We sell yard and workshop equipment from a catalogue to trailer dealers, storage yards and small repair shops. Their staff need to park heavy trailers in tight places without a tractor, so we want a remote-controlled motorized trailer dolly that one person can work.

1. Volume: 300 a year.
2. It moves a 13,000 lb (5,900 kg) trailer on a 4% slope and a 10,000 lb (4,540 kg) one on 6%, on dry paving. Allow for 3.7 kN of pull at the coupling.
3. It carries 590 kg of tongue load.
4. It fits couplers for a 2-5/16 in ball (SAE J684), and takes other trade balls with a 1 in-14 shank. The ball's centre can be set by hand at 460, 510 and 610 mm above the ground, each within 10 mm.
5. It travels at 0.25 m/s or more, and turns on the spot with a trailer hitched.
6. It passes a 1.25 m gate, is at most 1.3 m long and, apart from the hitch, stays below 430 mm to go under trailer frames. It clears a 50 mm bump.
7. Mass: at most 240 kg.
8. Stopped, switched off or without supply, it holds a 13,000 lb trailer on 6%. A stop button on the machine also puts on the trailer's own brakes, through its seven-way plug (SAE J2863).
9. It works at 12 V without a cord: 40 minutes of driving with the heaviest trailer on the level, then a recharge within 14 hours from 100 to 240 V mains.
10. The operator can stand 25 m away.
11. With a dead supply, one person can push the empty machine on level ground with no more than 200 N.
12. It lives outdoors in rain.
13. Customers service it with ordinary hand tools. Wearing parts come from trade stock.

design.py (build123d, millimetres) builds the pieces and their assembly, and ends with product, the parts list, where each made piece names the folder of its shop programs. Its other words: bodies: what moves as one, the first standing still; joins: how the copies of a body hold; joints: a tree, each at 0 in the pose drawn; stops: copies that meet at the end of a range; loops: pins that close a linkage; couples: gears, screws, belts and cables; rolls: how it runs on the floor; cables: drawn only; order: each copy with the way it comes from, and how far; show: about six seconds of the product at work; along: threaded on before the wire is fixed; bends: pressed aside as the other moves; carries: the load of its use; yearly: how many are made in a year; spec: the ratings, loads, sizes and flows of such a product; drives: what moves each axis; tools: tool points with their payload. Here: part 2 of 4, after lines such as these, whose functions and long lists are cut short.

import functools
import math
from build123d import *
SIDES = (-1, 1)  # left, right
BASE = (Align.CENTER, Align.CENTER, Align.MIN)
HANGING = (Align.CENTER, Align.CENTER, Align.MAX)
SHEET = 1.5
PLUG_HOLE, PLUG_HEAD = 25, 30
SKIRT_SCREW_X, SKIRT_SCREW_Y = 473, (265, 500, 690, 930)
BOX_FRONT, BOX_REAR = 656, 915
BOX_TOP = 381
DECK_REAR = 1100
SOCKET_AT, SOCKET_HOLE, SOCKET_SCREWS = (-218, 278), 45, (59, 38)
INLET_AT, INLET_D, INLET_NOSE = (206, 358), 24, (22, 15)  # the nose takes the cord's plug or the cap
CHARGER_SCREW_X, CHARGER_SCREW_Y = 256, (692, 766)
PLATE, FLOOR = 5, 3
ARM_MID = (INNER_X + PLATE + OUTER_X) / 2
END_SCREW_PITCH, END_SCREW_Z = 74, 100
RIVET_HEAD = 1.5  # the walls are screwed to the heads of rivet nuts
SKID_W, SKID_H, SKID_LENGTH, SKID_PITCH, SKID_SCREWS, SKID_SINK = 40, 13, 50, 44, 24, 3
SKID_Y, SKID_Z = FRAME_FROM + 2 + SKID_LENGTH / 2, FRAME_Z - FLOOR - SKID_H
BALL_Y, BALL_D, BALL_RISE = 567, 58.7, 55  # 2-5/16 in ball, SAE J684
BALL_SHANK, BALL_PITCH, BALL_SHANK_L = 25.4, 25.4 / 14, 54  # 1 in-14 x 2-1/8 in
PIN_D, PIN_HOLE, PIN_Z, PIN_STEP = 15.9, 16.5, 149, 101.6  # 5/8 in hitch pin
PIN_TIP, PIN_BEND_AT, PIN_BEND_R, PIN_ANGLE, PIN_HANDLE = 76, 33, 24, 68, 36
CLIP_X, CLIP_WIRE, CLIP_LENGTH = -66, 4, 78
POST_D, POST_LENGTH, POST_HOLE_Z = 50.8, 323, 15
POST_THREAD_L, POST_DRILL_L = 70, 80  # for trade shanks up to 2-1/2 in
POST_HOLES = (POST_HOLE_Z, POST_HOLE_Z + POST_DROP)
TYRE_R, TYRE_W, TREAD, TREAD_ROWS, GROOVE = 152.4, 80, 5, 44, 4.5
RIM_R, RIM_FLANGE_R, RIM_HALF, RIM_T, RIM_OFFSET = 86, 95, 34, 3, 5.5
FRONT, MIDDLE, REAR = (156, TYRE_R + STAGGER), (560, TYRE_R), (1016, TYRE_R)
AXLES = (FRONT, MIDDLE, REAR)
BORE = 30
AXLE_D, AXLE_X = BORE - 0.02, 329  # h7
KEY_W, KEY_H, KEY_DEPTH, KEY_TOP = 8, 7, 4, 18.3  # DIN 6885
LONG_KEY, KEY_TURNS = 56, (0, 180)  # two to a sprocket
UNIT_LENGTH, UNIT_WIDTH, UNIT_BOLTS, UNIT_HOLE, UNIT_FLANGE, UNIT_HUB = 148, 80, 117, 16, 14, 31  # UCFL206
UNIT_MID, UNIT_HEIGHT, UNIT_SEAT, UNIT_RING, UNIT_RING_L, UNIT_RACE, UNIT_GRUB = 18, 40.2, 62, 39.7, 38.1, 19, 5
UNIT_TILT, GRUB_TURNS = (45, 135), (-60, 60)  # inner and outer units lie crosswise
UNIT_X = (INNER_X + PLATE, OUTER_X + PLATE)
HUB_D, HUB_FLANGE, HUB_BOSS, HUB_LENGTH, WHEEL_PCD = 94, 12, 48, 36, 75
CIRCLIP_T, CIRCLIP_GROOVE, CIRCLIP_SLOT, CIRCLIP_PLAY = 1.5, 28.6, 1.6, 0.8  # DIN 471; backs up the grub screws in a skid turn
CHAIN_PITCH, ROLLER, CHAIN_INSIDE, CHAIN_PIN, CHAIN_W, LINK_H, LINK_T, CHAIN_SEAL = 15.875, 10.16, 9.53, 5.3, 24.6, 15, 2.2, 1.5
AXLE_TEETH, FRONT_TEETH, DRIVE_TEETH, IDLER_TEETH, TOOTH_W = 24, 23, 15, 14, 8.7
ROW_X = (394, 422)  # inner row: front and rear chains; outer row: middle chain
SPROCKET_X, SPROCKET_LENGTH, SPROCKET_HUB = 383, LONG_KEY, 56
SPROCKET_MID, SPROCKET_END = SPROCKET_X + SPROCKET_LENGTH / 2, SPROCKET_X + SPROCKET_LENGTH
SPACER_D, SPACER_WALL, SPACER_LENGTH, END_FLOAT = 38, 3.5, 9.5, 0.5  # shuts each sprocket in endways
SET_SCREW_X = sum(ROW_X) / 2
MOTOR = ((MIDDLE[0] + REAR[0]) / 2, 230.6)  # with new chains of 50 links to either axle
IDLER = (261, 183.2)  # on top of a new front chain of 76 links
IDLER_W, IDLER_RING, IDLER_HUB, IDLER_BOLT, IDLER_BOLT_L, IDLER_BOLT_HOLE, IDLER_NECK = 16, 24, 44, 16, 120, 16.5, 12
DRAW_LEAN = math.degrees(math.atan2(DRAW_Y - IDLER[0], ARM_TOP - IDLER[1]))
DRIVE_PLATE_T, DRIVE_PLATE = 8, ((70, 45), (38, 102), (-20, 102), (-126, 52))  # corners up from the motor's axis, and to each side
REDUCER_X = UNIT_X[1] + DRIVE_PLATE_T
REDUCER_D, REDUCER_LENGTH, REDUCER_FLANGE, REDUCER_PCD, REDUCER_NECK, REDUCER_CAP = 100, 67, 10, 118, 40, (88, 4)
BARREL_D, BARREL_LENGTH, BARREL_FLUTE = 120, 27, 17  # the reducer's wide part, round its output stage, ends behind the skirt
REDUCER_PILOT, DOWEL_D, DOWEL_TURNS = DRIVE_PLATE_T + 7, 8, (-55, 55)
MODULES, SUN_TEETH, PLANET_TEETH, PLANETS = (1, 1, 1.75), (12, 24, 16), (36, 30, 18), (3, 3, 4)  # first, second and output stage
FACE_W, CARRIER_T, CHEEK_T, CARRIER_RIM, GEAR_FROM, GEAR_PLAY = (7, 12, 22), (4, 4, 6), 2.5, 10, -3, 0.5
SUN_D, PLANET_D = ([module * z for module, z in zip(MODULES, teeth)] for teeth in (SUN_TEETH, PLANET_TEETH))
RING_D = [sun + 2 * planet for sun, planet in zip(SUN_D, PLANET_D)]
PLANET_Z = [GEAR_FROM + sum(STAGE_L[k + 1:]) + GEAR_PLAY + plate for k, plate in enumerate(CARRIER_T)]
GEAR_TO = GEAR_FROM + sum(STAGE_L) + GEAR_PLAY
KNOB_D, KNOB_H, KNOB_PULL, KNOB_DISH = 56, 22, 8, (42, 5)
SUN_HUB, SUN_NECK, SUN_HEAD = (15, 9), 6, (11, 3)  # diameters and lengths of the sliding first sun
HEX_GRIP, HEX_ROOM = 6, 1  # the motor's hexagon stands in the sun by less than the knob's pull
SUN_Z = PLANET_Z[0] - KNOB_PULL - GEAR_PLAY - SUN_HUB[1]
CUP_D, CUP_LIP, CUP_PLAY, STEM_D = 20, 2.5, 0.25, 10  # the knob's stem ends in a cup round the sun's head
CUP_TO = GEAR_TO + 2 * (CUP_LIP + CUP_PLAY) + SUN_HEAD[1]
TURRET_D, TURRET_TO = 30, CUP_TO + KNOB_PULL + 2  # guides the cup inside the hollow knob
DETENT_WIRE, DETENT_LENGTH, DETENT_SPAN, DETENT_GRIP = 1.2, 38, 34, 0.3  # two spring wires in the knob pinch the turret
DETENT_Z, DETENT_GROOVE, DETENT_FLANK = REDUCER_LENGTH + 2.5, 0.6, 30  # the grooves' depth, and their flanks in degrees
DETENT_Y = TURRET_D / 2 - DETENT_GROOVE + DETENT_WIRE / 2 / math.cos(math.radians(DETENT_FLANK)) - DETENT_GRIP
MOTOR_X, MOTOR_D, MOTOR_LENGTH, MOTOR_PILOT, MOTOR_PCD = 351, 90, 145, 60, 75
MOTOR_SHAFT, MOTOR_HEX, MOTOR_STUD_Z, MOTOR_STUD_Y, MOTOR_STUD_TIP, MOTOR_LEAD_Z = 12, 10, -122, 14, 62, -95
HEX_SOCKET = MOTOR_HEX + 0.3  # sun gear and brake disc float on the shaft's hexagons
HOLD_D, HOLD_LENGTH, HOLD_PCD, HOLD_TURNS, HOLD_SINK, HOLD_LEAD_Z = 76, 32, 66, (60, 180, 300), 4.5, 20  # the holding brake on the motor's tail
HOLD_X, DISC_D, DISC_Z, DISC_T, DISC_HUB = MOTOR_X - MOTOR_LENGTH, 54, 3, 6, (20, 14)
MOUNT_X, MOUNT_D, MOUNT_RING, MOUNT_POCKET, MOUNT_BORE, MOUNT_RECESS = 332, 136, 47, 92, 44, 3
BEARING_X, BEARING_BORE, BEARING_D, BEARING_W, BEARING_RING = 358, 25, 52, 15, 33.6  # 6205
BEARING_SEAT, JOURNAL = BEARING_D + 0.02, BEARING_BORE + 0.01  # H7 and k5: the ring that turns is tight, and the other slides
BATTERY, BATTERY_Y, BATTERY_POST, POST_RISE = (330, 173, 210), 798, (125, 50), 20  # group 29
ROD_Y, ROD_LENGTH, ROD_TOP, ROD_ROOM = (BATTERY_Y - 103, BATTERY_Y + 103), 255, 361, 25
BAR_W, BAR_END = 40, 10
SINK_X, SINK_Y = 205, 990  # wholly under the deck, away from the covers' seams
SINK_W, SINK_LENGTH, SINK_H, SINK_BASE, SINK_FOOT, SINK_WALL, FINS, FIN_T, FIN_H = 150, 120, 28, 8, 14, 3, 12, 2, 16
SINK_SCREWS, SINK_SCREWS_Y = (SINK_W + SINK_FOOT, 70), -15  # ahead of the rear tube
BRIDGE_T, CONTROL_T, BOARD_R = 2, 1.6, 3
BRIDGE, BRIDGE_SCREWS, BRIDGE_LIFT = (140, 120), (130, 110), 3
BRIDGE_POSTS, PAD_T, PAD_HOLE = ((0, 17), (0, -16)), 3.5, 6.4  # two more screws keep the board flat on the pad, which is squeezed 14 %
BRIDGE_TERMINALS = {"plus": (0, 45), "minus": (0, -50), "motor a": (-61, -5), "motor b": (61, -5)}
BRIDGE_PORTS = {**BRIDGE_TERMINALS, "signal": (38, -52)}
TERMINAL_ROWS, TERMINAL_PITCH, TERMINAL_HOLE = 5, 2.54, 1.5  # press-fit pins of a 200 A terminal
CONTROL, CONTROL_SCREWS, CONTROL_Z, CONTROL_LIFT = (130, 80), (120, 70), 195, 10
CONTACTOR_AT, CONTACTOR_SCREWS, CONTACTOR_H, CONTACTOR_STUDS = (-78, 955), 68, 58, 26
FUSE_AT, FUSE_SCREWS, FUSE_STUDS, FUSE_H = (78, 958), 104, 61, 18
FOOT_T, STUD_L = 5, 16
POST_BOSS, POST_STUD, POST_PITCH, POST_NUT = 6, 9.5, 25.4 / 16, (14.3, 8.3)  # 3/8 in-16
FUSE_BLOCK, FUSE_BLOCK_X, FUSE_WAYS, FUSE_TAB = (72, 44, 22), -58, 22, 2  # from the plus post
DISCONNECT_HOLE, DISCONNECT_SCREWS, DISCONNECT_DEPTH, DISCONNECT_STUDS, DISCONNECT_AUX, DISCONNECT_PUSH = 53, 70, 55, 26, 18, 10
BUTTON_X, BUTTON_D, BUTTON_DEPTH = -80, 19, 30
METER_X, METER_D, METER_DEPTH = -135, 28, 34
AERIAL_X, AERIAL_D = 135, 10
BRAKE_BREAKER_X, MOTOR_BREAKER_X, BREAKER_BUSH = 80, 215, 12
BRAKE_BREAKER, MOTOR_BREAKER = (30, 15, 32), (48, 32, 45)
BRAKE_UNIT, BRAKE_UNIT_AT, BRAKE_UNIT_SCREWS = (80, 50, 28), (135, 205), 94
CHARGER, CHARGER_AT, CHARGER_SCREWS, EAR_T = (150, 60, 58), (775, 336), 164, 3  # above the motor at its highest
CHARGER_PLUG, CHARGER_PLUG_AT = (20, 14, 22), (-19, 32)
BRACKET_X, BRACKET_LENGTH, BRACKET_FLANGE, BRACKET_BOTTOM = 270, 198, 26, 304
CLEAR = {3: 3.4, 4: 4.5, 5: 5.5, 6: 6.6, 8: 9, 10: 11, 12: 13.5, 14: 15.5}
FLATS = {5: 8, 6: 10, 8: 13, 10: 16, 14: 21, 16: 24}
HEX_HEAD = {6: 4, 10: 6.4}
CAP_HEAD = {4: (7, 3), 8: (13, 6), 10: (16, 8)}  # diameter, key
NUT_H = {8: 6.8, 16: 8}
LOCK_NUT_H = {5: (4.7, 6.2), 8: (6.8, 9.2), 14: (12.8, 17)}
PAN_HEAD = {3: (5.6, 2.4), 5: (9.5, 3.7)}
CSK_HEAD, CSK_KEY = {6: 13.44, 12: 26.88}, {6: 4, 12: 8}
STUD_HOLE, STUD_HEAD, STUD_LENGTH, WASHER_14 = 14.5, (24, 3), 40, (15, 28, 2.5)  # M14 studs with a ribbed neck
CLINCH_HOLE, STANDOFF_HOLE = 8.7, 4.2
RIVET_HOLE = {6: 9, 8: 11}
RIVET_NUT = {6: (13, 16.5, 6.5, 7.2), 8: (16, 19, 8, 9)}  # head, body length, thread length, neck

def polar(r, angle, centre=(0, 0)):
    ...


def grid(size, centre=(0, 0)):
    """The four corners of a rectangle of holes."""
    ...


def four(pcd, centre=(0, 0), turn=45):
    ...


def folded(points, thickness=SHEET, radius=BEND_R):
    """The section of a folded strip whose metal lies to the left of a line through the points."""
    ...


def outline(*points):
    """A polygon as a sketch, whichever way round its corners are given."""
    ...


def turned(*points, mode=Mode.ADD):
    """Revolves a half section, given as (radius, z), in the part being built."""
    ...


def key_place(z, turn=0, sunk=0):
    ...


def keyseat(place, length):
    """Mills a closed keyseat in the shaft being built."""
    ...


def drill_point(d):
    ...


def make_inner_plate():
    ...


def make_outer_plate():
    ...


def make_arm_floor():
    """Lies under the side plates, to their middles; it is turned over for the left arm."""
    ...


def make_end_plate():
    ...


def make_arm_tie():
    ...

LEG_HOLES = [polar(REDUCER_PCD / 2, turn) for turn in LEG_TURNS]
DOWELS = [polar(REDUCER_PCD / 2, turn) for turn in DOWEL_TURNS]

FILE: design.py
def make_ball_post():
    core, floor = (BALL_SHANK - BALL_PITCH) / 2, POST_LENGTH - POST_THREAD_L
    with BuildPart() as post:
        Cylinder(POST_D / 2, POST_LENGTH, align=BASE)
        chamfer(post.edges().filter_by(GeomType.CIRCLE), 1)
        turned((0, POST_LENGTH), (BALL_SHANK / 2, POST_LENGTH), (BALL_SHANK / 2, floor), (core, floor), (core, POST_LENGTH - POST_DRILL_L),
               (0, POST_LENGTH - POST_DRILL_L - drill_point(2 * core)), mode=Mode.SUBTRACT)  # 1 in-14 for the ball
        with Locations(*[(0, 0, z) for z in POST_HOLES]):
            Cylinder(PIN_HOLE / 2, 2 * POST_D, rotation=(0, 90, 0), mode=Mode.SUBTRACT)
    return post.part


# ---------------------------------------------------------------- mountings and boards

def make_clamp_bar():
    span = ROD_Y[1] - ROD_Y[0]
    with BuildPart() as bar:
        with BuildSketch():
            RectangleRounded(BAR_W, span + 2 * BAR_END, 5)
            with Locations(*[(0, s * span / 2) for s in SIDES]):
                Circle(CLEAR[8] / 2, mode=Mode.SUBTRACT)
        extrude(amount=PLATE)
    return bar.part


def make_charger_bracket():
    top = BOX_TOP - SHEET
    with BuildPart() as bracket:
        section = folded([(BRACKET_X, BRACKET_BOTTOM), (BRACKET_X, top), (BRACKET_X - BRACKET_FLANGE, top)])
        extrude(Plane.XZ.offset(-CHARGER_AT[0]) * section, amount=BRACKET_LENGTH / 2, both=True)
        with Locations(*[(CHARGER_SCREW_X, y, top) for y in CHARGER_SCREW_Y]):
            Hole(CLINCH_HOLE / 2, SHEET)
        with Locations(*[Location((BRACKET_X, CHARGER_AT[0] + s * CHARGER_SCREWS / 2, CHARGER_AT[1]), (0, 90, 0)) for s in SIDES]):
            Hole(CLEAR[5] / 2, SHEET)
    return bracket.part


def sink_section():
    """Corners of the heat sink's extruded section: a base on two footed legs, with fins below."""
    half, under = SINK_W / 2, SINK_H - SINK_BASE
    step = (SINK_W - 4 * SINK_BASE) / (FINS - 1)
    fins = [(x + dx, z) for x in (step * (k - (FINS - 1) / 2) for k in range(FINS))
            for dx, z in ((-FIN_T / 2, under), (-FIN_T / 2, under - FIN_H), (FIN_T / 2, under - FIN_H), (FIN_T / 2, under))]
    leg = [(half - SINK_WALL, under), (half - SINK_WALL, 0), (half + SINK_FOOT, 0), (half + SINK_FOOT, SINK_WALL), (half, SINK_WALL), (half, SINK_H)]
    return fins + leg + [(-x, z) for x, z in leg[::-1]]


def make_heat_sink():
    with BuildPart() as sink:
        with BuildSketch(Plane.XZ):
            outline(*sink_section())
        extrude(amount=SINK_LENGTH / 2, both=True)
        with Locations(*[(x, y, SINK_WALL) for x, y in grid(SINK_SCREWS, (0, SINK_SCREWS_Y))]):
            Hole(CLEAR[5] / 2, SINK_WALL)
        with Locations(*grid(BRIDGE_SCREWS), *BRIDGE_POSTS):
            Hole(3 / 2)  # M3
    return sink.part


def make_thermal_pad():
    with BuildPart() as pad:
        with BuildSketch():
            Rectangle(*BRIDGE_SCREWS)
            with Locations(*grid(BRIDGE_SCREWS)):  # the four spacers locate it
                Rectangle(PAD_HOLE, PAD_HOLE, mode=Mode.SUBTRACT)
            with Locations(*BRIDGE_POSTS):
                Circle(PAD_HOLE / 2, mode=Mode.SUBTRACT)
            with Locations(*BRIDGE_PORTS.values()):  # clear of the terminals' pins
                Rectangle(22, 22, mode=Mode.SUBTRACT)
        extrude(amount=PAD_T)
    return pad.part


def bare_board(size, holes, thickness, terminals=()):
    with BuildPart() as board:
        with BuildSketch():
            RectangleRounded(*size, BOARD_R)
            with Locations(*holes):
                Circle(3.2 / 2, mode=Mode.SUBTRACT)
            for at in terminals:
                with Locations(at), GridLocations(TERMINAL_PITCH, TERMINAL_PITCH, TERMINAL_ROWS, TERMINAL_ROWS):
                    Circle(TERMINAL_HOLE / 2, mode=Mode.SUBTRACT)
        extrude(amount=thickness)
    return board.part


def make_bridge_board():
    return bare_board(BRIDGE, [*grid(BRIDGE_SCREWS), *BRIDGE_POSTS], BRIDGE_T, BRIDGE_TERMINALS.values())


def make_control_board():
    return bare_board(CONTROL, grid(CONTROL_SCREWS), CONTROL_T)


# ---------------------------------------------------------------- bought: wheels

def tyre_section(crown, side, hollow=False):
    """Half section of the tyre between its beads, with the tread at radius crown and the sidewalls side from the middle."""
    with BuildSketch(mode=Mode.PRIVATE) as section:
        with BuildLine():
            Polyline((RIM_R, 0), (RIM_R, RIM_HALF), (RIM_FLANGE_R + 0.5, RIM_HALF), (RIM_FLANGE_R + 0.5, side - 3))
            ThreePointArc((RIM_FLANGE_R + 0.5, side - 3), (118, side), (crown - 10, side - 3))
            ThreePointArc((crown - 10, side - 3), (crown - 6.5, side - 5), (crown - 4.5, side - 9))
            Line((crown, 0), (RIM_R, 0))
            RadiusArc((crown - 4.5, side - 9), (crown, 0), 110)
        make_face()
        mirror(about=Plane.XZ)
        if hollow:  # semi-pneumatic
            with Locations((RIM_R, 0)):
                Ellipse(42, 22, mode=Mode.SUBTRACT)
    return Plane.XZ * section.sketch


def make_tyre():
    zigzag = ((-44, -5), (-26, 2), (-12, -2.5), (0, 3), (12, -2.5), (26, 2), (44, -5))  # across, along
    block = 2 * math.pi * TYRE_R / TREAD_ROWS - GROOVE
    band = revolve(tyre_section(TYRE_R, TYRE_W / 2 - 1), Axis.Z, mode=Mode.PRIVATE)
    rows = []
    for splits in ((-12, 26), (-26, 12)):  # two rows of turf blocks, laid like bricks
        with BuildPart() as row:
            with BuildSketch(Plane.YZ.offset(TYRE_R - 18)):
                outline(*[(u - block / 2, w) for w, u in zigzag], *[(u + block / 2, w) for w, u in zigzag[::-1]])
                with Locations(*[(0, w) for w in splits]):
                    Rectangle(2 * block, GROOVE - 1, mode=Mode.SUBTRACT)
            extrude(amount=20)
            add(band, mode=Mode.INTERSECT)
        rows.append(row.part)
    with BuildPart() as tyre:
        revolve(tyre_section(TYRE_R - TREAD, TYRE_W / 2, hollow=True), Axis.Z)
        add([Rot(0, 0, 360 * k / TREAD_ROWS) * lug for k in range(TREAD_ROWS) for lug in rows[k % 2].solids()], clean=False)
    return tyre.part


def make_rim():
    """Its mounting face lies on z = 0."""
    inner, outer, well = RIM_OFFSET - RIM_HALF, RIM_OFFSET + RIM_HALF, RIM_R - RIM_T
    with BuildPart() as rim:
        with BuildSketch(Plane.XZ):
            add(folded([(RIM_FLANGE_R, inner), (RIM_R, inner), (RIM_R, outer), (RIM_FLANGE_R, outer)], RIM_T, 0.01))
            add(folded([(HUB_BOSS / 2 + 0.2, 0), (52, 0), (72, 14), (well + 1, 14)], RIM_T, 6))
        revolve(axis=Axis.Z)
        with Locations(*four(WHEEL_PCD)):
            Hole(CLEAR[10] / 2)
    return rim.part


# ---------------------------------------------------------------- bought: bearings, sprockets, chains

def make_bearing_housing():
    with BuildPart() as housing:
        with BuildSketch():
            lobe = (UNIT_LENGTH - UNIT_BOLTS) / 2
            turn = math.degrees(math.acos((UNIT_WIDTH / 2 - lobe) / (UNIT_BOLTS / 2)))
            (x0, y0), (x1, y1) = polar(UNIT_WIDTH / 2, turn), polar(lobe, turn, (UNIT_BOLTS / 2, 0))
            outline((x0, y0), (x1, y1), (x1, -y1), (x0, -y0), (-x0, -y0), (-x1, -y1), (-x1, y1), (-x0, y0))
            Circle(UNIT_WIDTH / 2)
            with GridLocations(UNIT_BOLTS, 0, 2, 1):
                Circle(lobe)
        extrude(amount=UNIT_FLANGE)
        with Locations((0, 0, UNIT_FLANGE)):
            Cone(UNIT_WIDTH / 2 - 2, 0.46 * UNIT_WIDTH, UNIT_HUB - UNIT_FLANGE, align=BASE)
        with Locations(Location((0, 0, UNIT_HUB - 7.5)) * Rot(0, 0, 50) * Rot(0, 90, 0)):  # the grease nipple
            Cylinder(3.5, UNIT_WIDTH / 2 + 4, align=BASE)
            Cylinder(2.2, UNIT_WIDTH / 2 + 8, align=BASE)
        with Locations((0, 0, UNIT_MID)):
            Sphere(UNIT_SEAT / 2, mode=Mode.SUBTRACT)  # the insert swivels in this seat
        Cylinder(0.43 * UNIT_WIDTH, 0.7 * UNIT_FLANGE, mode=Mode.SUBTRACT)  # the back is hollow
        with GridLocations(UNIT_BOLTS, 0, 2, 1):
            Hole(UNIT_HOLE / 2)
    return housing.part


def make_bearing_race():
    with BuildPart() as race:
        with Locations((0, 0, UNIT_MID)):
            Sphere(UNIT_SEAT / 2)
            Cylinder(UNIT_SEAT, UNIT_RACE, mode=Mode.INTERSECT)
        Hole(UNIT_RING / 2 + 0.05, UNIT_HEIGHT)
    return race.part


GRUB_PLACES = [Location((0, 0, UNIT_HEIGHT - UNIT_GRUB), (0, 0, turn)) * Rot(0, 90, 0) for turn in GRUB_TURNS]


def make_bearing_ring():
    with BuildPart() as ring:
        with Locations((0, 0, UNIT_HEIGHT)):
            Cylinder(UNIT_RING / 2, UNIT_RING_L, align=HANGING)
        chamfer(ring.edges().filter_by(GeomType.CIRCLE), 0.6)
        Hole(BORE / 2, UNIT_HEIGHT)
        with Locations(*GRUB_PLACES):
            Cylinder(6 / 2, UNIT_RING, align=BASE, mode=Mode.SUBTRACT)  # M6 grub screws
    return ring.part


def pitch_radius(teeth):
    return CHAIN_PITCH / 2 / math.sin(math.pi / teeth)

@functools.cache
def toothed_ring(teeth):
    """One row of ISO 606 teeth, centred on z = 0, with a gap on +x."""
    p, seat, flank = pitch_radius(teeth), 0.505 * ROLLER, 0.12 * ROLLER * (teeth + 2)
    tips, t, side = p + 0.22 * CHAIN_PITCH, math.radians(70 - 45 / teeth), 0.13 * CHAIN_PITCH
    end = (p - seat * math.cos(t), seat * math.sin(t))
    fx, fy = p - (seat + flank) * math.cos(t), (seat + flank) * math.sin(t)
    far, r = math.hypot(fx, fy), tips + 0.3
    turn = math.atan2(fy, fx) - math.acos((far ** 2 + r ** 2 - flank ** 2) / (2 * far * r))
    tip = (r * math.cos(turn), r * math.sin(turn))
    with BuildSketch(mode=Mode.PRIVATE) as gap:
        with BuildLine():
            seating = ThreePointArc((end[0], -end[1]), (p - seat, 0), end)
            TangentArc(end, tip, tangent=seating % 1)
            Polyline(tip, (r + 1, tip[1]), (r + 1, -tip[1]), (tip[0], -tip[1]))
            TangentArc((end[0], -end[1]), (tip[0], -tip[1]), tangent=-(seating % 0))
        make_face()
    with BuildPart(mode=Mode.PRIVATE) as ring:
        root = tips - CHAIN_PITCH / 2
        turned((0, -TOOTH_W / 2), (root, -TOOTH_W / 2), (tips, side - TOOTH_W / 2), (tips, TOOTH_W / 2 - side), (root, TOOTH_W / 2), (0, TOOTH_W / 2))
        with BuildSketch():
            with PolarLocations(0, teeth):
                add(gap.sketch)
        extrude(amount=TOOTH_W, both=True, mode=Mode.SUBTRACT)
    return ring.part


def sprocket(*rows):
    """Has so many teeth in each row, two keyways, and an M8 set screw over one key."""
    rings = [toothed_ring(teeth) for teeth in rows]
    with BuildPart() as wheel:
        Cylinder(SPROCKET_HUB / 2, SPROCKET_LENGTH, align=BASE)
        for x, ring in zip(ROW_X, rings):
            with Locations((0, 0, x - SPROCKET_X)):
                add(ring)
        Hole(BORE / 2)
        ends = wheel.edges().filter_by(GeomType.CIRCLE).group_by(Axis.Z)
        chamfer(ends[0] + ends[-1], 1)
        Box(2 * KEY_TOP, KEY_W + 0.02, SPROCKET_LENGTH, align=BASE, mode=Mode.SUBTRACT)
        with Locations(Location((0, 0, SET_SCREW_X - SPROCKET_X), (0, 90, 0))):
            Cylinder(8 / 2, SPROCKET_HUB, align=BASE, mode=Mode.SUBTRACT)
    return wheel.part


def make_axle_sprocket():
    return sprocket(AXLE_TEETH)


def make_front_sprocket():
    return sprocket(FRONT_TEETH)


def make_middle_sprocket():
    return sprocket(FRONT_TEETH, AXLE_TEETH)


def make_drive_sprocket():
    return sprocket(DRIVE_TEETH, DRIVE_TEETH)


def make_idler_sprocket():
    ring = toothed_ring(IDLER_TEETH)
    with BuildPart() as idler:
        add(ring)
        Cylinder(IDLER_HUB / 2, IDLER_W - 1)
        Hole(IDLER_RING / 2 + 0.05)
    return idler.part


def ring_of(bore, outside, width):
    with BuildPart() as ring:
        Cylinder(outside / 2, width, align=BASE)
        Hole(bore / 2)
    return ring.part


def make_idler_ring():
    return ring_of(IDLER_BOLT, IDLER_RING, IDLER_W)


def make_support_bearing_outer():
    return ring_of(BEARING_RING + 0.1, BEARING_D, BEARING_W)


def make_support_bearing_inner():
    return ring_of(BEARING_BORE, BEARING_RING, BEARING_W)


def chain_run(wheels, phase):
    """Leads a chain anticlockwise round wheels of (centre, teeth), with a roller at the angle phase on the first.

    A wheel outside the loop has a negative number of teeth.
    Gives the places of its pins about the first wheel's centre, and for each wheel the angle of the tooth gap nearest the top.
    """
    radii = [pitch_radius(teeth) for _, teeth in wheels]
    leave, spans = [], []
    for k, (centre, _) in enumerate(wheels):
        way, step = Vector(wheels[(k + 1) % len(wheels)][0]) - Vector(centre), radii[k] - radii[(k + 1) % len(wheels)]
        leave.append(math.degrees(math.atan2(way.Y, way.X) - math.acos(step / way.length)))
        spans.append(math.sqrt(way.length ** 2 - step ** 2) / CHAIN_PITCH)
    wraps = [(leave[k] - leave[k - 1]) * teeth / 360 % abs(teeth) for k, (_, teeth) in enumerate(wheels)]
    taut = (round(sum(spans) + sum(wraps)) - sum(wraps)) / sum(spans)
    pins, phases = [], []
    s = (phase - leave[-1]) * wheels[0][1] / 360 % 1
    for k, (centre, teeth) in enumerate(wheels):
        tooth = 360 / teeth
        phases.append(90 + (leave[k - 1] + s * tooth - math.copysign(90, teeth) + tooth / 2) % tooth - tooth / 2)
        while s < wraps[k]:
            pins.append(Vector(polar(radii[k], leave[k - 1] + s * tooth, centre)))
            s += 1
        s -= wraps[k]
        a, b = (Vector(polar(radii[j], leave[k], wheels[j][0])) for j in (k, (k + 1) % len(wheels)))
        while s < spans[k] * taut:
            pins.append(a + (b - a) * (s / spans[k] / taut))
            s += 1
        s -= spans[k] * taut
    return [pin - Vector(wheels[0][0]) for pin in pins], phases


DRIVE_PHASE = 90
DRIVE_PINS, (_, MIDDLE_PHASE) = chain_run([(MOTOR, DRIVE_TEETH), (MIDDLE, AXLE_TEETH)], DRIVE_PHASE)
FRONT_PINS, (_, IDLER_PHASE, FRONT_PHASE) = chain_run([(MIDDLE, FRONT_TEETH), (IDLER, -IDLER_TEETH), (FRONT, FRONT_TEETH)], MIDDLE_PHASE)
PHASES = (FRONT_PHASE, MIDDLE_PHASE, 180 - MIDDLE_PHASE)


def chain(pins):
    """A closed roller chain through its pins, centred on z = 0. The rings that seal in its grease are left out"""
    outside = CHAIN_INSIDE / 2 + LINK_T + CHAIN_SEAL
    with BuildPart() as inner:
        with BuildSketch(Plane.XY.offset(CHAIN_INSIDE / 2), Plane.XY.offset(-CHAIN_INSIDE / 2 - LINK_T)):
            SlotCenterToCenter(CHAIN_PITCH, LINK_H)
        extrude(amount=LINK_T)
        with GridLocations(CHAIN_PITCH, 0, 2, 1):
            Cylinder(ROLLER / 2, CHAIN_INSIDE)
            Hole(CHAIN_PIN / 2 + 0.04)
    with BuildPart() as outer:
        with BuildSketch(Plane.XY.offset(outside), Plane.XY.offset(-outside - LINK_T)):
            SlotCenterToCenter(CHAIN_PITCH, LINK_H - 1.5)
        extrude(amount=LINK_T)
        with GridLocations(CHAIN_PITCH, 0, 2, 1):
            Cylinder(CHAIN_PIN / 2, CHAIN_W)
    links = (inner.part.solid(), outer.part.solid())
    return Part(Compound([links[k % 2].moved(Location((p + q) / 2, (0, 0, math.degrees(math.atan2(q.Y - p.Y, q.X - p.X)))))
                          for k, (p, q) in enumerate(zip(pins, pins[1:] + pins[:1]))]).wrapped)


def make_drive_chain():
    return chain(DRIVE_PINS)


def make_front_chain():
    return chain(FRONT_PINS)


def make_key(length):
    with BuildPart() as key:
        with BuildSketch():
            SlotOverall(length, KEY_W)
        extrude(amount=KEY_H)
    return key.part


# ---------------------------------------------------------------- bought: motor and reducer

HOLD_HOLES = [polar(HOLD_PCD / 2, turn) for turn in HOLD_TURNS]
MOTOR_THREAD_L, HOLD_THREAD_L = 16, 10


def make_motor_case():
    with BuildPart() as case:
        Cylinder(MOTOR_D / 2, MOTOR_LENGTH, align=HANGING)
        fillet(case.edges().sort_by(Axis.Z)[0], 6)
        Cylinder(MOTOR_PILOT / 2 - 0.02, MOUNT_RECESS - 0.5, align=BASE)
        with Locations(*[Location((0, s * MOTOR_STUD_Y, MOTOR_STUD_Z), (0, 90, 0)) for s in SIDES]):  # brush terminals
            Cylinder(7, MOTOR_D / 2 + 3, align=BASE)
            Cylinder(3, MOTOR_STUD_TIP, align=BASE)
        with Locations(Location((0, 0, MOTOR_LEAD_Z), (0, 90, 0))):  # the thermal switch's gland
            Cylinder(4, MOTOR_D / 2 + 6, align=BASE)
        with Locations((0, 0, -14)):
            Cylinder(33, 118, align=HANGING, mode=Mode.SUBTRACT)  # between the magnets
        Hole(MOTOR_SHAFT / 2 + 0.05)
        with Locations(*four(MOTOR_PCD)):
            Hole(6 / 2, MOTOR_THREAD_L)  # M6
        with Locations(*[(*at, -MOTOR_LENGTH) for at in HOLD_HOLES]):
            Hole(4 / 2, HOLD_THREAD_L)  # M4
    return case.part


def make_motor_rotor():
    sun, tail = REDUCER_X + SUN_Z - HEX_ROOM - MOTOR_X, -MOTOR_LENGTH - 0.9
    with BuildPart() as rotor:
        turned((0, tail), (MOTOR_SHAFT / 2, tail), (MOTOR_SHAFT / 2, -131.8), (16, -131.8), (16, -108), (24, -108), (32, -98), (32, -26),
               (24, -18), (10, -18), (10, -14.2), (MOTOR_SHAFT / 2, -14.2), (MOTOR_SHAFT / 2, sun), (0, sun))  # commutator, armature, shaft
        extrude(Pos(0, 0, sun) * hexagon_sketch(MOTOR_HEX), amount=HEX_ROOM + HEX_GRIP)
        extrude(Pos(0, 0, tail) * hexagon_sketch(MOTOR_HEX), amount=-DISC_HUB[1])
    return rotor.part


def make_motor_brake():
    """Springs clamp its disc unless its coil has current; they and the armature are left out"""
    with BuildPart() as brake:
        Cylinder(HOLD_D / 2, HOLD_LENGTH, align=BASE)
        with Locations(Location((0, 0, HOLD_LEAD_Z), (0, 90, 0))):  # the coil's gland
            Cylinder(4, HOLD_D / 2 + 6, align=BASE)
        Hole(DISC_HUB[0] / 2 + 0.5, DISC_HUB[1] + 2)
        with Locations((0, 0, DISC_Z - 0.1)):
            Cylinder(DISC_D / 2 + 0.5, DISC_T + 0.2, align=BASE, mode=Mode.SUBTRACT)
        with Locations(*[(*at, HOLD_LENGTH) for at in HOLD_HOLES]):
            CounterBoreHole(CLEAR[4] / 2, 7.6 / 2, HOLD_SINK)
    return brake.part


def make_brake_disc():
    with BuildPart() as disc:
        with Locations((0, 0, 1)):
            Cylinder(DISC_HUB[0] / 2, DISC_HUB[1], align=BASE)
        with Locations((0, 0, DISC_Z)):
            Cylinder(DISC_D / 2, DISC_T, align=BASE)
        extrude(hexagon_sketch(HEX_SOCKET), amount=HOLD_LENGTH, mode=Mode.SUBTRACT)
    return disc.part


def make_reducer_housing():
    """Its bores are the ring gears, drawn at their pitch circles; the sealed output bearing in its pilot is left out"""
    neck, ring, wide, cheek = REDUCER_NECK / 2 + 0.05, RING_D[0] / 2, RING_D[2] / 2, RING_D[0] / 2 - 6
    first_to, last_to, cup, stem = PLANET_Z[0] + FACE_W[0] + GEAR_PLAY, PLANET_Z[2] + FACE_W[2] + GEAR_PLAY, CUP_D / 2 + 0.1, STEM_D / 2 + 0.05
    groove = DETENT_GROOVE / math.tan(math.radians(DETENT_FLANK))
    with BuildPart() as housing:
        Cylinder(REDUCER_D / 2, REDUCER_LENGTH - REDUCER_CAP[1], align=BASE)
        fillet(housing.edges().sort_by(Axis.Z)[-1], 4)
        Cylinder(REDUCER_CAP[0] / 2, REDUCER_LENGTH, align=BASE)  # the end cap
        fillet(housing.edges().sort_by(Axis.Z)[-1], 2)
        Cylinder(TURRET_D / 2, TURRET_TO, align=BASE)
        chamfer(housing.edges().sort_by(Axis.Z)[-1], 0.5)
        Cylinder(BARREL_D / 2, BARREL_LENGTH, align=BASE)
        Cylinder(MOUNT_D / 2, REDUCER_FLANGE, align=BASE)
        Cylinder(REDUCER_D / 2 - 0.02, REDUCER_PILOT, align=HANGING)
        with Locations(*DOWELS):
            Cylinder(DOWEL_D / 2 - 0.02, DRIVE_PLATE_T - 1, align=HANGING)
        turned((0, -REDUCER_PILOT), (neck, -REDUCER_PILOT), (neck, GEAR_FROM), (ring, GEAR_FROM), (ring, PLANET_Z[2] - GEAR_PLAY), (wide, PLANET_Z[2] - GEAR_PLAY),
               (wide, last_to), (ring, last_to), (ring, first_to), (cheek, first_to), (cheek, GEAR_TO), (cup, GEAR_TO), (cup, CUP_TO + KNOB_PULL),
               (stem, CUP_TO + KNOB_PULL), (stem, TURRET_TO), (0, TURRET_TO), mode=Mode.SUBTRACT)
        for z in (DETENT_Z, DETENT_Z + KNOB_PULL):  # the detent's grooves: engaged, and free
            turned((TURRET_D / 2, z - groove), (TURRET_D / 2, z + groove), (TURRET_D / 2 - DETENT_GROOVE, z), mode=Mode.SUBTRACT)
        with Locations(*[(*at, BARREL_LENGTH) for at in LEG_HOLES]):
            CounterBoreHole(CLEAR[10] / 2, BARREL_FLUTE / 2, BARREL_LENGTH - REDUCER_FLANGE)
    return housing.part


def carrier(stage, bore):
    """Adds a stage's planets, between their carrier and its cheek, to the part being built. The gears are drawn at their pitch circles"""
    orbit, z = (SUN_D[stage] + PLANET_D[stage]) / 2, PLANET_Z[stage]
    with Locations((0, 0, z)):
        Cylinder(orbit + CARRIER_RIM, CARRIER_T[stage], align=HANGING)
        with PolarLocations(orbit, PLANETS[stage]):
            Cylinder(PLANET_D[stage] / 2 - 0.1, FACE_W[stage], align=BASE)
    with Locations((0, 0, z + FACE_W[stage])):
        Cylinder(orbit + CARRIER_RIM, CHEEK_T, align=BASE)
        Cylinder(SUN_D[stage] / 2 + 2 * MODULES[stage], CHEEK_T, align=BASE, mode=Mode.SUBTRACT)
    with Locations((0, 0, z)):
        Cylinder(bore / 2, z + REDUCER_X - BEARING_X, align=HANGING, mode=Mode.SUBTRACT)


def make_reducer_output():
    """The last stage's carrier on its hollow shaft."""
    end, journal, collar = (x - REDUCER_X for x in (BEARING_X, BEARING_X + BEARING_W, SPROCKET_END + END_FLOAT))
    with BuildPart() as output:
        turned((0, end), (JOURNAL / 2 - 0.5, end), (JOURNAL / 2, end + 0.5), (JOURNAL / 2, journal),
               (AXLE_D / 2, journal), (AXLE_D / 2, collar), (REDUCER_NECK / 2, collar), (REDUCER_NECK / 2, PLANET_Z[2]), (0, PLANET_Z[2]))
        carrier(2, MOTOR_SHAFT + 1)
        for turn in KEY_TURNS:
            keyseat(key_place(SPROCKET_MID - REDUCER_X, turn), LONG_KEY)
    return output.part


def floating_carrier(stage, bore):
    """A carrier with the next stage's sun."""
    with BuildPart() as part:
        with BuildSketch(Plane.XY.offset(PLANET_Z[stage])):
            Circle(SUN_D[stage + 1] / 2)
        extrude(amount=PLANET_Z[stage + 1] + GEAR_PLAY - PLANET_Z[stage])
        carrier(stage, bore)
    return part.part


def make_reducer_first_carrier():
    return floating_carrier(0, SUN_HUB[0] + 1)


def make_reducer_second_carrier():
    return floating_carrier(1, MOTOR_SHAFT + 1)


def make_reducer_input():
    """The first sun. The knob draws it by its head off the motor's hexagon; its long teeth stay in the planets."""
    hub, teeth, neck, head = SUN_HUB[0] / 2, SUN_D[0] / 2, SUN_NECK / 2, SUN_HEAD[0] / 2
    hub_to, teeth_to, head_z = SUN_Z + SUN_HUB[1], PLANET_Z[0] + FACE_W[0], GEAR_TO + CUP_LIP + CUP_PLAY
    with BuildPart() as sun:
        turned((0, SUN_Z), (hub, SUN_Z), (hub, hub_to), (teeth, hub_to), (teeth, teeth_to), (neck, teeth_to), (neck, head_z),
               (head, head_z), (head, head_z + SUN_HEAD[1]), (0, head_z + SUN_HEAD[1]))
        extrude(Pos(0, 0, SUN_Z) * hexagon_sketch(HEX_SOCKET), amount=HEX_GRIP + HEX_ROOM, mode=Mode.SUBTRACT)
        turned((0, SUN_Z), (hub - 1.3, SUN_Z), (0, SUN_Z + hub - 1.3), mode=Mode.SUBTRACT)  # leads the hexagon in
    return sun.part


def make_freewheel_knob():
    """Its steel stem, and the split ring that is the cup's lip, are drawn in one with it"""
    with BuildPart() as knob:
        with Locations((0, 0, REDUCER_LENGTH)):
            Cylinder(KNOB_D / 2, KNOB_H, align=BASE)
            fillet(knob.edges().sort_by(Axis.Z)[-1], 3)
            with PolarLocations(KNOB_D / 2 + 2, 12):
                Cylinder(4.5, KNOB_H, align=BASE, mode=Mode.SUBTRACT)  # finger flutes
            Cylinder(TURRET_D / 2 + 0.2, TURRET_TO + GEAR_PLAY - REDUCER_LENGTH, align=BASE, mode=Mode.SUBTRACT)
        with BuildSketch(Plane.XY.offset(DETENT_Z)):  # ledges for the detent wires' ends, and room for them to bow
            Rectangle(DETENT_LENGTH + 0.4, 2 * DETENT_Y + DETENT_WIRE)
            Rectangle(DETENT_SPAN, TURRET_D + 3 * DETENT_WIRE)
        extrude(amount=DETENT_WIRE / 2 + 0.05, both=True, mode=Mode.SUBTRACT)
        with BuildSketch(Plane.XY.offset(REDUCER_LENGTH + KNOB_H)):  # a dished face, with an upright rib
            Circle(KNOB_DISH[0] / 2)
            Rectangle(KNOB_DISH[1], KNOB_D, mode=Mode.SUBTRACT)
        extrude(amount=-KNOB_DISH[1], mode=Mode.SUBTRACT)
        turned((0, GEAR_TO), (CUP_D / 2, GEAR_TO), (CUP_D / 2, CUP_TO), (STEM_D / 2, CUP_TO), (STEM_D / 2, TURRET_TO + GEAR_PLAY), (0, TURRET_TO + GEAR_PLAY))
        with Locations((0, 0, GEAR_TO)):  # the sun's head turns in the cup, behind its lip
            Cylinder(SUN_NECK / 2 + 2 * CUP_PLAY, CUP_LIP, align=BASE, mode=Mode.SUBTRACT)
            with Locations((0, 0, CUP_LIP)):
                Cylinder(SUN_HEAD[0] / 2 + CUP_PLAY, SUN_HEAD[1] + 2 * CUP_PLAY, align=BASE, mode=Mode.SUBTRACT)
    return knob.part


def make_knob_detent():
    """Drawn straight; fitted, it is bowed by either groove of the reducer's turret."""
    with BuildPart() as wire:
        Cylinder(DETENT_WIRE / 2, DETENT_LENGTH, rotation=(0, 90, 0))
    return wire.part


# ---------------------------------------------------------------- bought: hitch

def make_hitch_ball():
    r, flange, neck = BALL_D / 2, POST_D / 2 - 0.4, 15.5
    flat, throat = polar(r, 70, (0, BALL_RISE)), polar(r, -56, (0, BALL_RISE))
    with BuildPart() as ball:
        with BuildSketch(Plane.XZ):
            with BuildLine():
                Polyline((0, flat[1]), (0, -BALL_SHANK_L), (BALL_SHANK / 2 - 1, -BALL_SHANK_L), (BALL_SHANK / 2, 1 - BALL_SHANK_L), (BALL_SHANK / 2, 0),
                         (flange - 1, 0), (flange, 1), (flange, 9))
                ThreePointArc((flange, 9), (neck + 2.5, 14), (neck, 22))
                RadiusArc((neck, 22), throat, 30)
                ThreePointArc(throat, (r, BALL_RISE), flat)
                Line(flat, (0, flat[1]))
            make_face()
        revolve(axis=Axis.Z)
    return ball.part


def make_hitch_pin():
    with BuildPart() as pin:
        with BuildLine(Plane.XZ) as path:
            Line((-PIN_TIP, 0), (PIN_BEND_AT, 0))
            JernArc((PIN_BEND_AT, 0), (1, 0), PIN_BEND_R, -PIN_ANGLE)
            PolarLine(polar(PIN_BEND_R, 90 - PIN_ANGLE, (PIN_BEND_AT, -PIN_BEND_R)), PIN_HANDLE, -PIN_ANGLE)
        with BuildSketch(Plane.YZ.offset(-PIN_TIP)):
            Circle(PIN_D / 2)
        sweep(path=path.line)
        chamfer(pin.faces().sort_by(Axis.X)[0].edges(), 1.5)
        with Locations((CLIP_X, 0, 0)):
            Cylinder(CLIP_WIRE / 2 + 0.25, 2 * PIN_D, mode=Mode.SUBTRACT)
    return pin.part


def make_pin_clip():
    """Its straight leg lies on x; the pin that it grips runs along z."""
    grip, loop, bend, y = (PIN_D + CLIP_WIRE) / 2 - 0.3, 2.4 * CLIP_WIRE, 2 * CLIP_WIRE, 3.2 * CLIP_WIRE
    x = math.sqrt((grip + bend) ** 2 - y ** 2)
    back = -x - math.sqrt((bend + loop) ** 2 - (y - loop) ** 2)
    f, g = loop / (loop + bend), grip / (grip + bend)
    tip = CLIP_LENGTH + back - loop - CLIP_WIRE / 2
    with BuildPart() as clip:
        with BuildLine() as wire:
            Line((tip, 0), (back, 0))
            a = TangentArc((back, 0), (back + f * (-x - back), loop + f * (y - loop)), tangent=(-1, 0))
            b = TangentArc(a @ 1, (-g * x, g * y), tangent=a % 1)
            c = TangentArc(b @ 1, (g * x, g * y), tangent=b % 1)
            TangentArc(c @ 1, (x + 0.77 * bend, y - 0.64 * bend), tangent=c % 1)
        with BuildSketch(Plane((tip, 0, 0), z_dir=(-1, 0, 0))):
            Circle(CLIP_WIRE / 2)
        sweep(path=wire.line)
    return clip.part


# ---------------------------------------------------------------- bought: electrics
# Panel parts have the panel's outer face on z = 0 and point outward along z.

SOCKET_FLANGE, SOCKET_RIM, SOCKET_DEPTH, LID_HINGE, LID_HALF = 5, 14, 45, (33, 14), 24
LID_T, LID_BOSS, LID_RIB_Y, SOCKET_PLUG = 4, (42, 1.2), 24.5, (36, 24)


def make_socket_body():
    with BuildPart() as body:  # six flat blades round a centre pin, SAE J2863
        with BuildSketch() as flange:
            outline((-37, -27), (37, -27), (37, 24), (LID_HALF, 39), (-LID_HALF, 39), (-37, 24))
            fillet(flange.vertices(), 4)
        extrude(amount=SOCKET_FLANGE)
        Cylinder(LID_HALF, SOCKET_RIM, align=BASE)
        Cylinder(SOCKET_HOLE / 2 - 0.3, SOCKET_DEPTH, align=HANGING)
        with Locations(*[(s * (LID_HALF - 3), *LID_HINGE) for s in SIDES]):  # lugs for the lid
            Box(5, 9, LID_HINGE[1], align=HANGING)
            Cylinder(4.5, 5, rotation=(0, 90, 0))
        with Locations((0, *LID_HINGE)):
            Cylinder(1.5, 2 * LID_HALF - 2, rotation=(0, 90, 0))
        with Locations((0, 0, SOCKET_RIM)):
            Hole(19, 35)
        with Locations((0, 0, SOCKET_RIM - 35)):
            Cylinder(3, 22, align=BASE)
            with PolarLocations(12, 6):
                Box(1.5, 6.5, 22, align=BASE)
        with Locations(*grid(SOCKET_SCREWS)):
            Hole(CLEAR[5] / 2, SOCKET_FLANGE)
    return body.part


def make_socket_lid():
    half = LID_HALF - 5.7  # of the knuckle
    with BuildPart() as lid:
        with BuildSketch(Plane.XY.offset(SOCKET_RIM)) as face:
            outline((-9, -34), (9, -34), (11, -26), (17, -26), (LID_HALF, -19), (LID_HALF, 21), (half, 27), (half, LID_HINGE[0]),
                    (-half, LID_HINGE[0]), (-half, 27), (-LID_HALF, 21), (-LID_HALF, -19), (-17, -26), (-11, -26))
            fillet(face.vertices().group_by(Axis.Y)[0], 4)
        extrude(amount=LID_T)
        with Locations((0, 0, SOCKET_RIM + LID_T)):  # a raised round, and a rib along the hinge
            Cone(LID_BOSS[0] / 2, LID_BOSS[0] / 2 - 2, LID_BOSS[1], align=BASE)
            with Locations((0, LID_RIB_Y)):
                Cylinder(LID_BOSS[1], 2 * half, rotation=(0, 90, 0))
        with Locations(Location((0, *LID_HINGE), (0, 90, 0))):
            Cylinder(4.5, 2 * half)
        with BuildSketch(Plane.YZ):  # a heel stops it on the flange
            with Locations(polar(4.75, 42.6, LID_HINGE)):
                SlotCenterToCenter(9.5, 2, rotation=42.6)
        extrude(amount=half, both=True)
        with Locations(Location((0, *LID_HINGE), (0, 90, 0))):
            Cylinder(1.6, 2 * half, mode=Mode.SUBTRACT)
    return lid.part


def make_socket_plug():
    """The harness's keyed plug in the socket's back; its contacts are left out"""
    with BuildPart() as plug:
        with Locations((0, 0, -SOCKET_DEPTH)):
            Cylinder(SOCKET_PLUG[0] / 2, SOCKET_PLUG[1], align=HANGING)
            with Locations((0, -SOCKET_PLUG[0] / 2)):
                Box(10, 6, SOCKET_PLUG[1] - 6, align=HANGING)  # its latch
    return plug.part


def make_mains_inlet():
    """Its seals are left out"""
    nose, rim = INLET_NOSE[0] / 2, INLET_NOSE[1]
    with BuildPart() as inlet:
        turned((0, -20), (INLET_D / 2, -20), (INLET_D / 2, 0), (16, 0), (16, 3), (nose, 3), (nose, rim), (0, rim))
        with Locations((0, 0, rim)):
            Hole(8.5, 25)
        with Locations(*[(s * 4.3, 0, rim - 25) for s in SIDES]):  # the pins; their leads are moulded in
            Cylinder(1.2, 20, align=BASE)
    return inlet.part


def make_inlet_cap():
    """The strap that keeps it is left out"""
    nose, rim = INLET_NOSE[0] / 2, INLET_NOSE[1]
    with BuildPart() as cap:
        turned((0, rim), (nose, rim), (nose, 4), (14, 4), (14, rim + 2.5), (13.5, rim + 3), (0, rim + 3))
        with Locations((0, 0, 4)):
            with PolarLocations(14.5, 12):
                Cylinder(1.5, rim, align=BASE, mode=Mode.SUBTRACT)  # finger flutes
    return cap.part


def make_hole_plug():
    r = PLUG_HOLE / 2
    with BuildPart() as plug:
        turned((0, 0), (r - 1.4, 0), (r - 1.4, -10), (r - 0.5, -10), (r + 0.45, -SHEET - 1), (r - 0.05, -SHEET), (r - 0.05, 0), (PLUG_HEAD / 2, 0),
               (PLUG_HEAD / 2, 0.8), (r, 1.5), (0, 1.5))
        with Locations((0, 0, -1)):
            with PolarLocations(r, 6):
                Box(6, 2.6, 10, align=HANGING, mode=Mode.SUBTRACT)  # slots between the fingers
    return plug.part


def make_battery():
    with BuildPart() as battery:
        Box(*BATTERY, align=BASE)
        fillet(battery.edges().filter_by(Axis.Z), 8)
        with Locations(*[(s * BATTERY_POST[0], BATTERY_POST[1], BATTERY[2]) for s in SIDES]):
            Cylinder(12, POST_BOSS, align=BASE)
            Cylinder(POST_STUD / 2, POST_RISE, align=BASE)  # plus on the right
        with Locations(*[(s * 85, -30, BATTERY[2]) for s in SIDES]):
            Box(115, 34, 6, align=BASE)  # vent caps
    return battery.part


def make_fuse_block():
    """Lies on the battery, with its tab on the plus post, which is its z axis."""
    with BuildPart() as block:
        with BuildSketch(Plane.XY.offset(POST_BOSS)):
            SlotCenterPoint((FUSE_BLOCK_X / 2, 0), (0, 0), 24)
            Circle(POST_STUD / 2 + 0.3, mode=Mode.SUBTRACT)
        extrude(amount=FUSE_TAB)
        with Locations((FUSE_BLOCK_X, 0)):
            Box(*FUSE_BLOCK, align=BASE)
            with GridLocations(FUSE_WAYS, 0, 3, 1):
                Box(5, 19, FUSE_BLOCK[2] + 5, align=BASE)  # blade fuses
                with Locations((0, FUSE_BLOCK[1] / 2, FUSE_BLOCK[2] / 2)):
                    Box(6.3, 12, 0.8)  # their tabs
    return block.part


def eared_box(size, screws):
    """A potted unit that stands on z = 0, with a screw ear at each end."""
    with BuildPart() as unit:
        Box(*size, align=BASE)
        fillet(unit.edges().filter_by(Axis.Z), 5)
        with BuildSketch():
            SlotCenterToCenter(screws, 16)
            with GridLocations(screws, 0, 2, 1):
                Circle(CLEAR[5] / 2, mode=Mode.SUBTRACT)
        extrude(amount=EAR_T)
    return unit.part


def make_charger():
    return eared_box(CHARGER, CHARGER_SCREWS)


def make_charger_plug():
    """The battery lead's keyed plug in the charger's end; its contacts are left out"""
    with BuildPart() as plug:
        with Locations((CHARGER[0] / 2, *CHARGER_PLUG_AT)):
            Box(*CHARGER_PLUG, align=(Align.MIN, Align.CENTER, Align.CENTER))
    return plug.part


def make_brake_controller():
    return eared_box(BRAKE_UNIT, BRAKE_UNIT_SCREWS)


def make_contactor():
    with BuildPart() as contactor:
        with BuildSketch():
            SlotCenterToCenter(CONTACTOR_SCREWS, 18, rotation=90)
            with GridLocations(0, CONTACTOR_SCREWS, 1, 2):
                Circle(CLEAR[5] / 2, mode=Mode.SUBTRACT)
        extrude(amount=FOOT_T)
        Cylinder(26, CONTACTOR_H, align=BASE)
        with GridLocations(0, CONTACTOR_STUDS, 1, 2):
            Cylinder(4, CONTACTOR_H + STUD_L, align=BASE)
        with Locations(*[(26, s * 5, 30) for s in SIDES]):
            Box(16, 0.8, 6.3)  # coil tabs
    return contactor.part


def make_main_fuse():
    with BuildPart() as holder:
        Box(34, FUSE_SCREWS + 16, FOOT_T, align=BASE)
        Box(34, FUSE_STUDS + 24, FUSE_H, align=BASE)
        with Locations((0, 0, FUSE_H)):
            Box(19, FUSE_STUDS + 20, 1.5, align=BASE)  # the link
            Box(22, 32, 9, align=BASE)
            with GridLocations(0, FUSE_STUDS, 1, 2):
                Cylinder(4, STUD_L, align=BASE)
        with GridLocations(0, FUSE_SCREWS, 1, 2):
            Hole(CLEAR[5] / 2, FOOT_T)
    return holder.part


def make_disconnect_body():
    with BuildPart() as body:
        with BuildSketch():
            RectangleRounded(DISCONNECT_SCREWS + 16, 62, 8)
            with GridLocations(DISCONNECT_SCREWS, 0, 2, 1):
                Circle(CLEAR[5] / 2, mode=Mode.SUBTRACT)
        extrude(amount=FOOT_T)
        Cylinder(DISCONNECT_HOLE / 2 - 0.5, DISCONNECT_DEPTH, align=HANGING)
        with GridLocations(DISCONNECT_STUDS, 0, 2, 1):
            Cylinder(4, DISCONNECT_DEPTH + STUD_L, align=HANGING)
        with Locations(*[(s * 4, -DISCONNECT_AUX) for s in SIDES]):  # the auxiliary contact's tabs
            Box(0.8, 6.3, DISCONNECT_DEPTH + 9, align=HANGING)
        turned((0, FOOT_T), (5.05, FOOT_T), (5.05, -8), (8, -8), (8, -12 - DISCONNECT_PUSH), (0, -12 - DISCONNECT_PUSH), mode=Mode.SUBTRACT)
    return body.part


def make_disconnect_knob():
    with BuildPart() as knob:
        turned((0, -10), (7.9, -10), (7.9, -8), (5, -8), (5, FOOT_T + DISCONNECT_PUSH), (10, FOOT_T + DISCONNECT_PUSH), (13, 27), (24, 29), (24, 36), (18, 41), (0, 43))
    return knob.part


def make_power_button():
    with BuildPart() as button:
        turned((0, -BUTTON_DEPTH), (BUTTON_D / 2 - 1, -BUTTON_DEPTH), (BUTTON_D / 2 - 1, -16), (BUTTON_D / 2, -16), (BUTTON_D / 2, 0),
               (11, 0), (11, 1.2), (10.2, 2), (7.25, 2), (7.25, 2.3), (0, 2.3))
        with PolarLocations(5.5, 6):  # two poles and the lamp
            Box(0.5, 2.8, BUTTON_DEPTH + 7, align=HANGING)
    return button.part


def make_voltmeter():
    with BuildPart() as meter:
        turned((0, -METER_DEPTH), (METER_D / 2, -METER_DEPTH), (METER_D / 2, 0), (18, 0), (18, 3), (16, 5), (14, 5), (14, 4), (0, 4))
        with GridLocations(12, 0, 2, 1):
            Box(0.8, 6.3, METER_DEPTH + 9, align=HANGING)
    return meter.part


def make_aerial():
    with BuildPart() as aerial:
        turned((0, -14), (AERIAL_D / 2, -14), (AERIAL_D / 2, 0), (8, 0), (8, 10), (5, 14), (4, 52), (2.5, 55), (0, 55))
    return aerial.part

def breaker(size):
    with BuildPart() as unit:
        Cylinder(4, 16, align=BASE)  # the reset button
        with Locations((0, 0, -SHEET)):
            Cylinder(BREAKER_BUSH / 2, 12, align=BASE)
            Box(*size, align=HANGING)
            with GridLocations(size[0] / 2, 0, 2, 1):
                Cylinder(size[0] / 16, size[2] + STUD_L, align=HANGING)
    return unit.part


def make_motor_breaker():
    return breaker(MOTOR_BREAKER)


def make_brake_breaker():
    return breaker(BRAKE_BREAKER)


# ---------------------------------------------------------------- bought: fasteners

def hexagon_sketch(flats):
    with BuildSketch() as sketch:
        RegularPolygon(flats / 2, 6, major_radius=False)
    return sketch.sketch


def hexagon(flats, height):
    """Adds a chamfered hexagon on z = 0 to the part being built."""
    corner, edge = flats / math.sqrt(3), 0.06 * flats
    extrude(hexagon_sketch(flats), amount=height)
    turned((0, 0), (flats / 2 - 0.05, 0), (corner + 0.05, edge), (corner + 0.05, height - edge), (flats / 2 - 0.05, height), (0, height), mode=Mode.INTERSECT)


def shank(d, length):
    turned((0, 0), (d / 2, 0), (d / 2, 0.6 - length), (d / 2 - 0.6, -length), (0, -length))


def key_socket(flats, top, depth):
    extrude(Pos(0, 0, top) * hexagon_sketch(flats), amount=-depth, mode=Mode.SUBTRACT)


def make_hex_bolt(d, length):
    with BuildPart() as bolt:
        hexagon(FLATS[d], HEX_HEAD[d])
        shank(d, length)
    return bolt.part


def make_cap_screw(d, length):
    head, key = CAP_HEAD[d]
    with BuildPart() as screw:
        turned((0, 0), (head / 2, 0), (head / 2, 0.9 * d), (head / 2 - 0.09 * d, d), (0, d))
        shank(d, length)
        key_socket(key, d, 0.55 * d)
    return screw.part


def make_stud():
    with BuildPart() as stud:  # M14; the ribs of its neck bite into the plate
        turned((0, 0), (STUD_HEAD[0] / 2, 0), (STUD_HEAD[0] / 2, STUD_HEAD[1] - 1), (STUD_HEAD[0] / 2 - 1, STUD_HEAD[1]), (0, STUD_HEAD[1]))
        Cylinder(STUD_HOLE / 2 + 0.04, PLATE - 0.5, align=HANGING)
        shank(14, STUD_LENGTH)
    return stud.part


def make_carriage_bolt():
    head, height = 38, 8.5
    dome = (head ** 2 / 4 + height ** 2) / (2 * height)
    with BuildPart() as bolt:  # M16
        with Locations((0, 0, height - dome)):
            Sphere(dome)
        split(bisect_by=Plane.XY)
        Box(IDLER_BOLT, IDLER_BOLT, IDLER_NECK, align=HANGING)
        shank(IDLER_BOLT, IDLER_BOLT_L)
    return bolt.part


def make_button_screw(length):
    with BuildPart() as screw:  # M6
        Cylinder(5.25, 3.3, align=BASE)
        fillet(screw.edges().sort_by(Axis.Z)[-1], 2.8)
        shank(6, length)
        key_socket(4, 3.3, 2)
    return screw.part


def make_pan_screw(d, length):
    head, height = PAN_HEAD[d]
    with BuildPart() as screw:
        Cylinder(head / 2, height, align=BASE)
        fillet(screw.edges().sort_by(Axis.Z)[-1], 0.55 * height)
        shank(d, length)
        with Locations((0, 0, height)):
            with PolarLocations(0, 2, angular_range=180):
                Box(head / 2, d / 5, height / 2, align=HANGING, mode=Mode.SUBTRACT)
    return screw.part


def make_countersunk_screw(d, length):
    with BuildPart() as screw:
        turned((0, 0), (CSK_HEAD[d] / 2, 0), (0, -CSK_HEAD[d] / 2))
        shank(d, length)
        key_socket(CSK_KEY[d], 0, 0.4 * d)
    return screw.part


def make_set_screw(d, length):
    with BuildPart() as screw:
        shank(d, length)
        key_socket(d / 2, 0, 0.4 * d)
    return screw.part


def make_rod():
    with BuildPart() as rod:
        shank(8, ROD_LENGTH)
    return rod.part


def make_nut(d, flats=None, height=None):
    with BuildPart() as nut:
        hexagon(flats or FLATS[d], height or NUT_H[d])
        Hole(d / 2)
    return nut.part


def make_panel_nut(d, flats):
    with BuildPart() as nut:
        with BuildSketch():
            RegularPolygon(flats / 2, 6, major_radius=False)
            Circle(d / 2, mode=Mode.SUBTRACT)
        extrude(amount=3)
    return nut.part


def make_lock_nut(d):
    body, height = LOCK_NUT_H[d]
    with BuildPart() as nut:
        hexagon(FLATS[d], body)
        with Locations((0, 0, body)):
            Cone(0.47 * FLATS[d], 0.4 * FLATS[d], height - body, align=BASE)
        Hole(d / 2)
    return nut.part


def make_rivet_nut(d):
    head, length, threaded, neck = RIVET_NUT[d]
    body = RIVET_HOLE[d] / 2
    with BuildPart() as nut:  # swollen to its hole
        turned((neck / 2, RIVET_HEAD), (head / 2, RIVET_HEAD), (head / 2, 0), (body, 0), (body, -length), (d / 2, -length), (d / 2, threaded - length), (neck / 2, threaded - length))
    return nut.part


def make_circlip():
    inner, lug, back, gap, wide = CIRCLIP_GROOVE / 2, 5, 3.5, 4.2, 4
    with BuildPart() as ring:
        with BuildSketch():
            with Locations((0, 0.2 * back)):
                Circle(inner + 0.8 * back)
            with Locations((0, -inner)):
                Rectangle(gap + 2 * wide, 2 * lug)
            Circle(inner + lug, mode=Mode.INTERSECT)
            Circle(inner, mode=Mode.SUBTRACT)
            Rectangle(gap, BORE, align=(Align.CENTER, Align.MAX), mode=Mode.SUBTRACT)
            with Locations(*[(s * (gap + wide) / 2, -inner - lug / 2) for s in SIDES]):  # for the pliers
                Circle(1, mode=Mode.SUBTRACT)
        extrude(amount=CIRCLIP_T)
    return ring.part


def make_clinch_nut():
    with BuildPart() as nut:  # M6
        turned((3, -0.9), (CLINCH_HOLE / 2, -0.9), (CLINCH_HOLE / 2, 0), (5.5, 0), (5.5, 4), (3, 4))
    return nut.part


# ---------------------------------------------------------------- places

def across(x, at, turn=0, way=None):
    """On an axis across the machine through at = (y, z): z points outward, or along way; x is turned from the rear toward the top."""
    return Location(Plane((x, *at), (0, *polar(1, turn)), (way or math.copysign(1, x), 0, 0)))


def facing(way, x, y, z):
    """On a wall: z points to the front (-1) or the rear (1), y up."""
    return Location(Plane((x, y, z), (-way, 0, 0), (0, way, 0)))


def upright(side, x):
    """A side plate with its inboard face at x."""
    return across(x if side > 0 else -x - PLATE, (0, 0), way=1)


WHEELS = [(s, axle, phase) for s in SIDES for axle, phase in zip(AXLES, PHASES)]
SHAFTS = [*WHEELS, *[(s, MOTOR, DRIVE_PHASE) for s in SIDES]]
BEARINGS = [(s, x, axle, tilt) for s in SIDES for axle in AXLES for x, tilt in zip(UNIT_X, UNIT_TILT)]
FLIP = (180, 0, 0)
LEANING = Location((0, *IDLER), (-DRAW_LEAN, 0, 0))  # z runs up the idler's draw bolt
PANEL_IN = DECK_REAR - SHEET
SOCKET = facing(-1, SOCKET_AT[0], BOX_FRONT, SOCKET_AT[1])
CHARGER_X = BRACKET_X - SHEET
MINUS_POST, PLUS_POST = [(s * BATTERY_POST[0], BATTERY_Y + BATTERY_POST[1]) for s in SIDES]
BRAKE_UNIT_HOLES = [(BRAKE_UNIT_AT[0] + s * BRAKE_UNIT_SCREWS / 2, BRAKE_UNIT_AT[1]) for s in SIDES]
CHARGER_HOLES = [(CHARGER_AT[0] + s * CHARGER_SCREWS / 2, CHARGER_AT[1]) for s in SIDES]
BRIDGE_HOLES = [(s * SINK_X + x, SINK_Y + y) for s in SIDES for x, y in (*grid(BRIDGE_SCREWS), *BRIDGE_POSTS)]
SKID_HOLES = [hole for s in SIDES for hole in grid((SKID_PITCH, SKID_SCREWS), (s * ARM_MID, SKID_Y))]
SKIRT_HOLES = [(s * SKIRT_SCREW_X, y) for s in SIDES for y in SKIRT_SCREW_Y]
END_HOLES = [s * ARM_MID + k * END_SCREW_PITCH / 2 for s in SIDES for k in SIDES]
BREAKER_X = (-MOTOR_BREAKER_X, MOTOR_BREAKER_X, BRAKE_BREAKER_X)

if __name__ == "__main__":
    inner_plate, outer_plate, arm_floor, end_plate, arm_tie = make_inner_plate(), make_outer_plate(), make_arm_floor(), make_end_plate(), make_arm_tie()
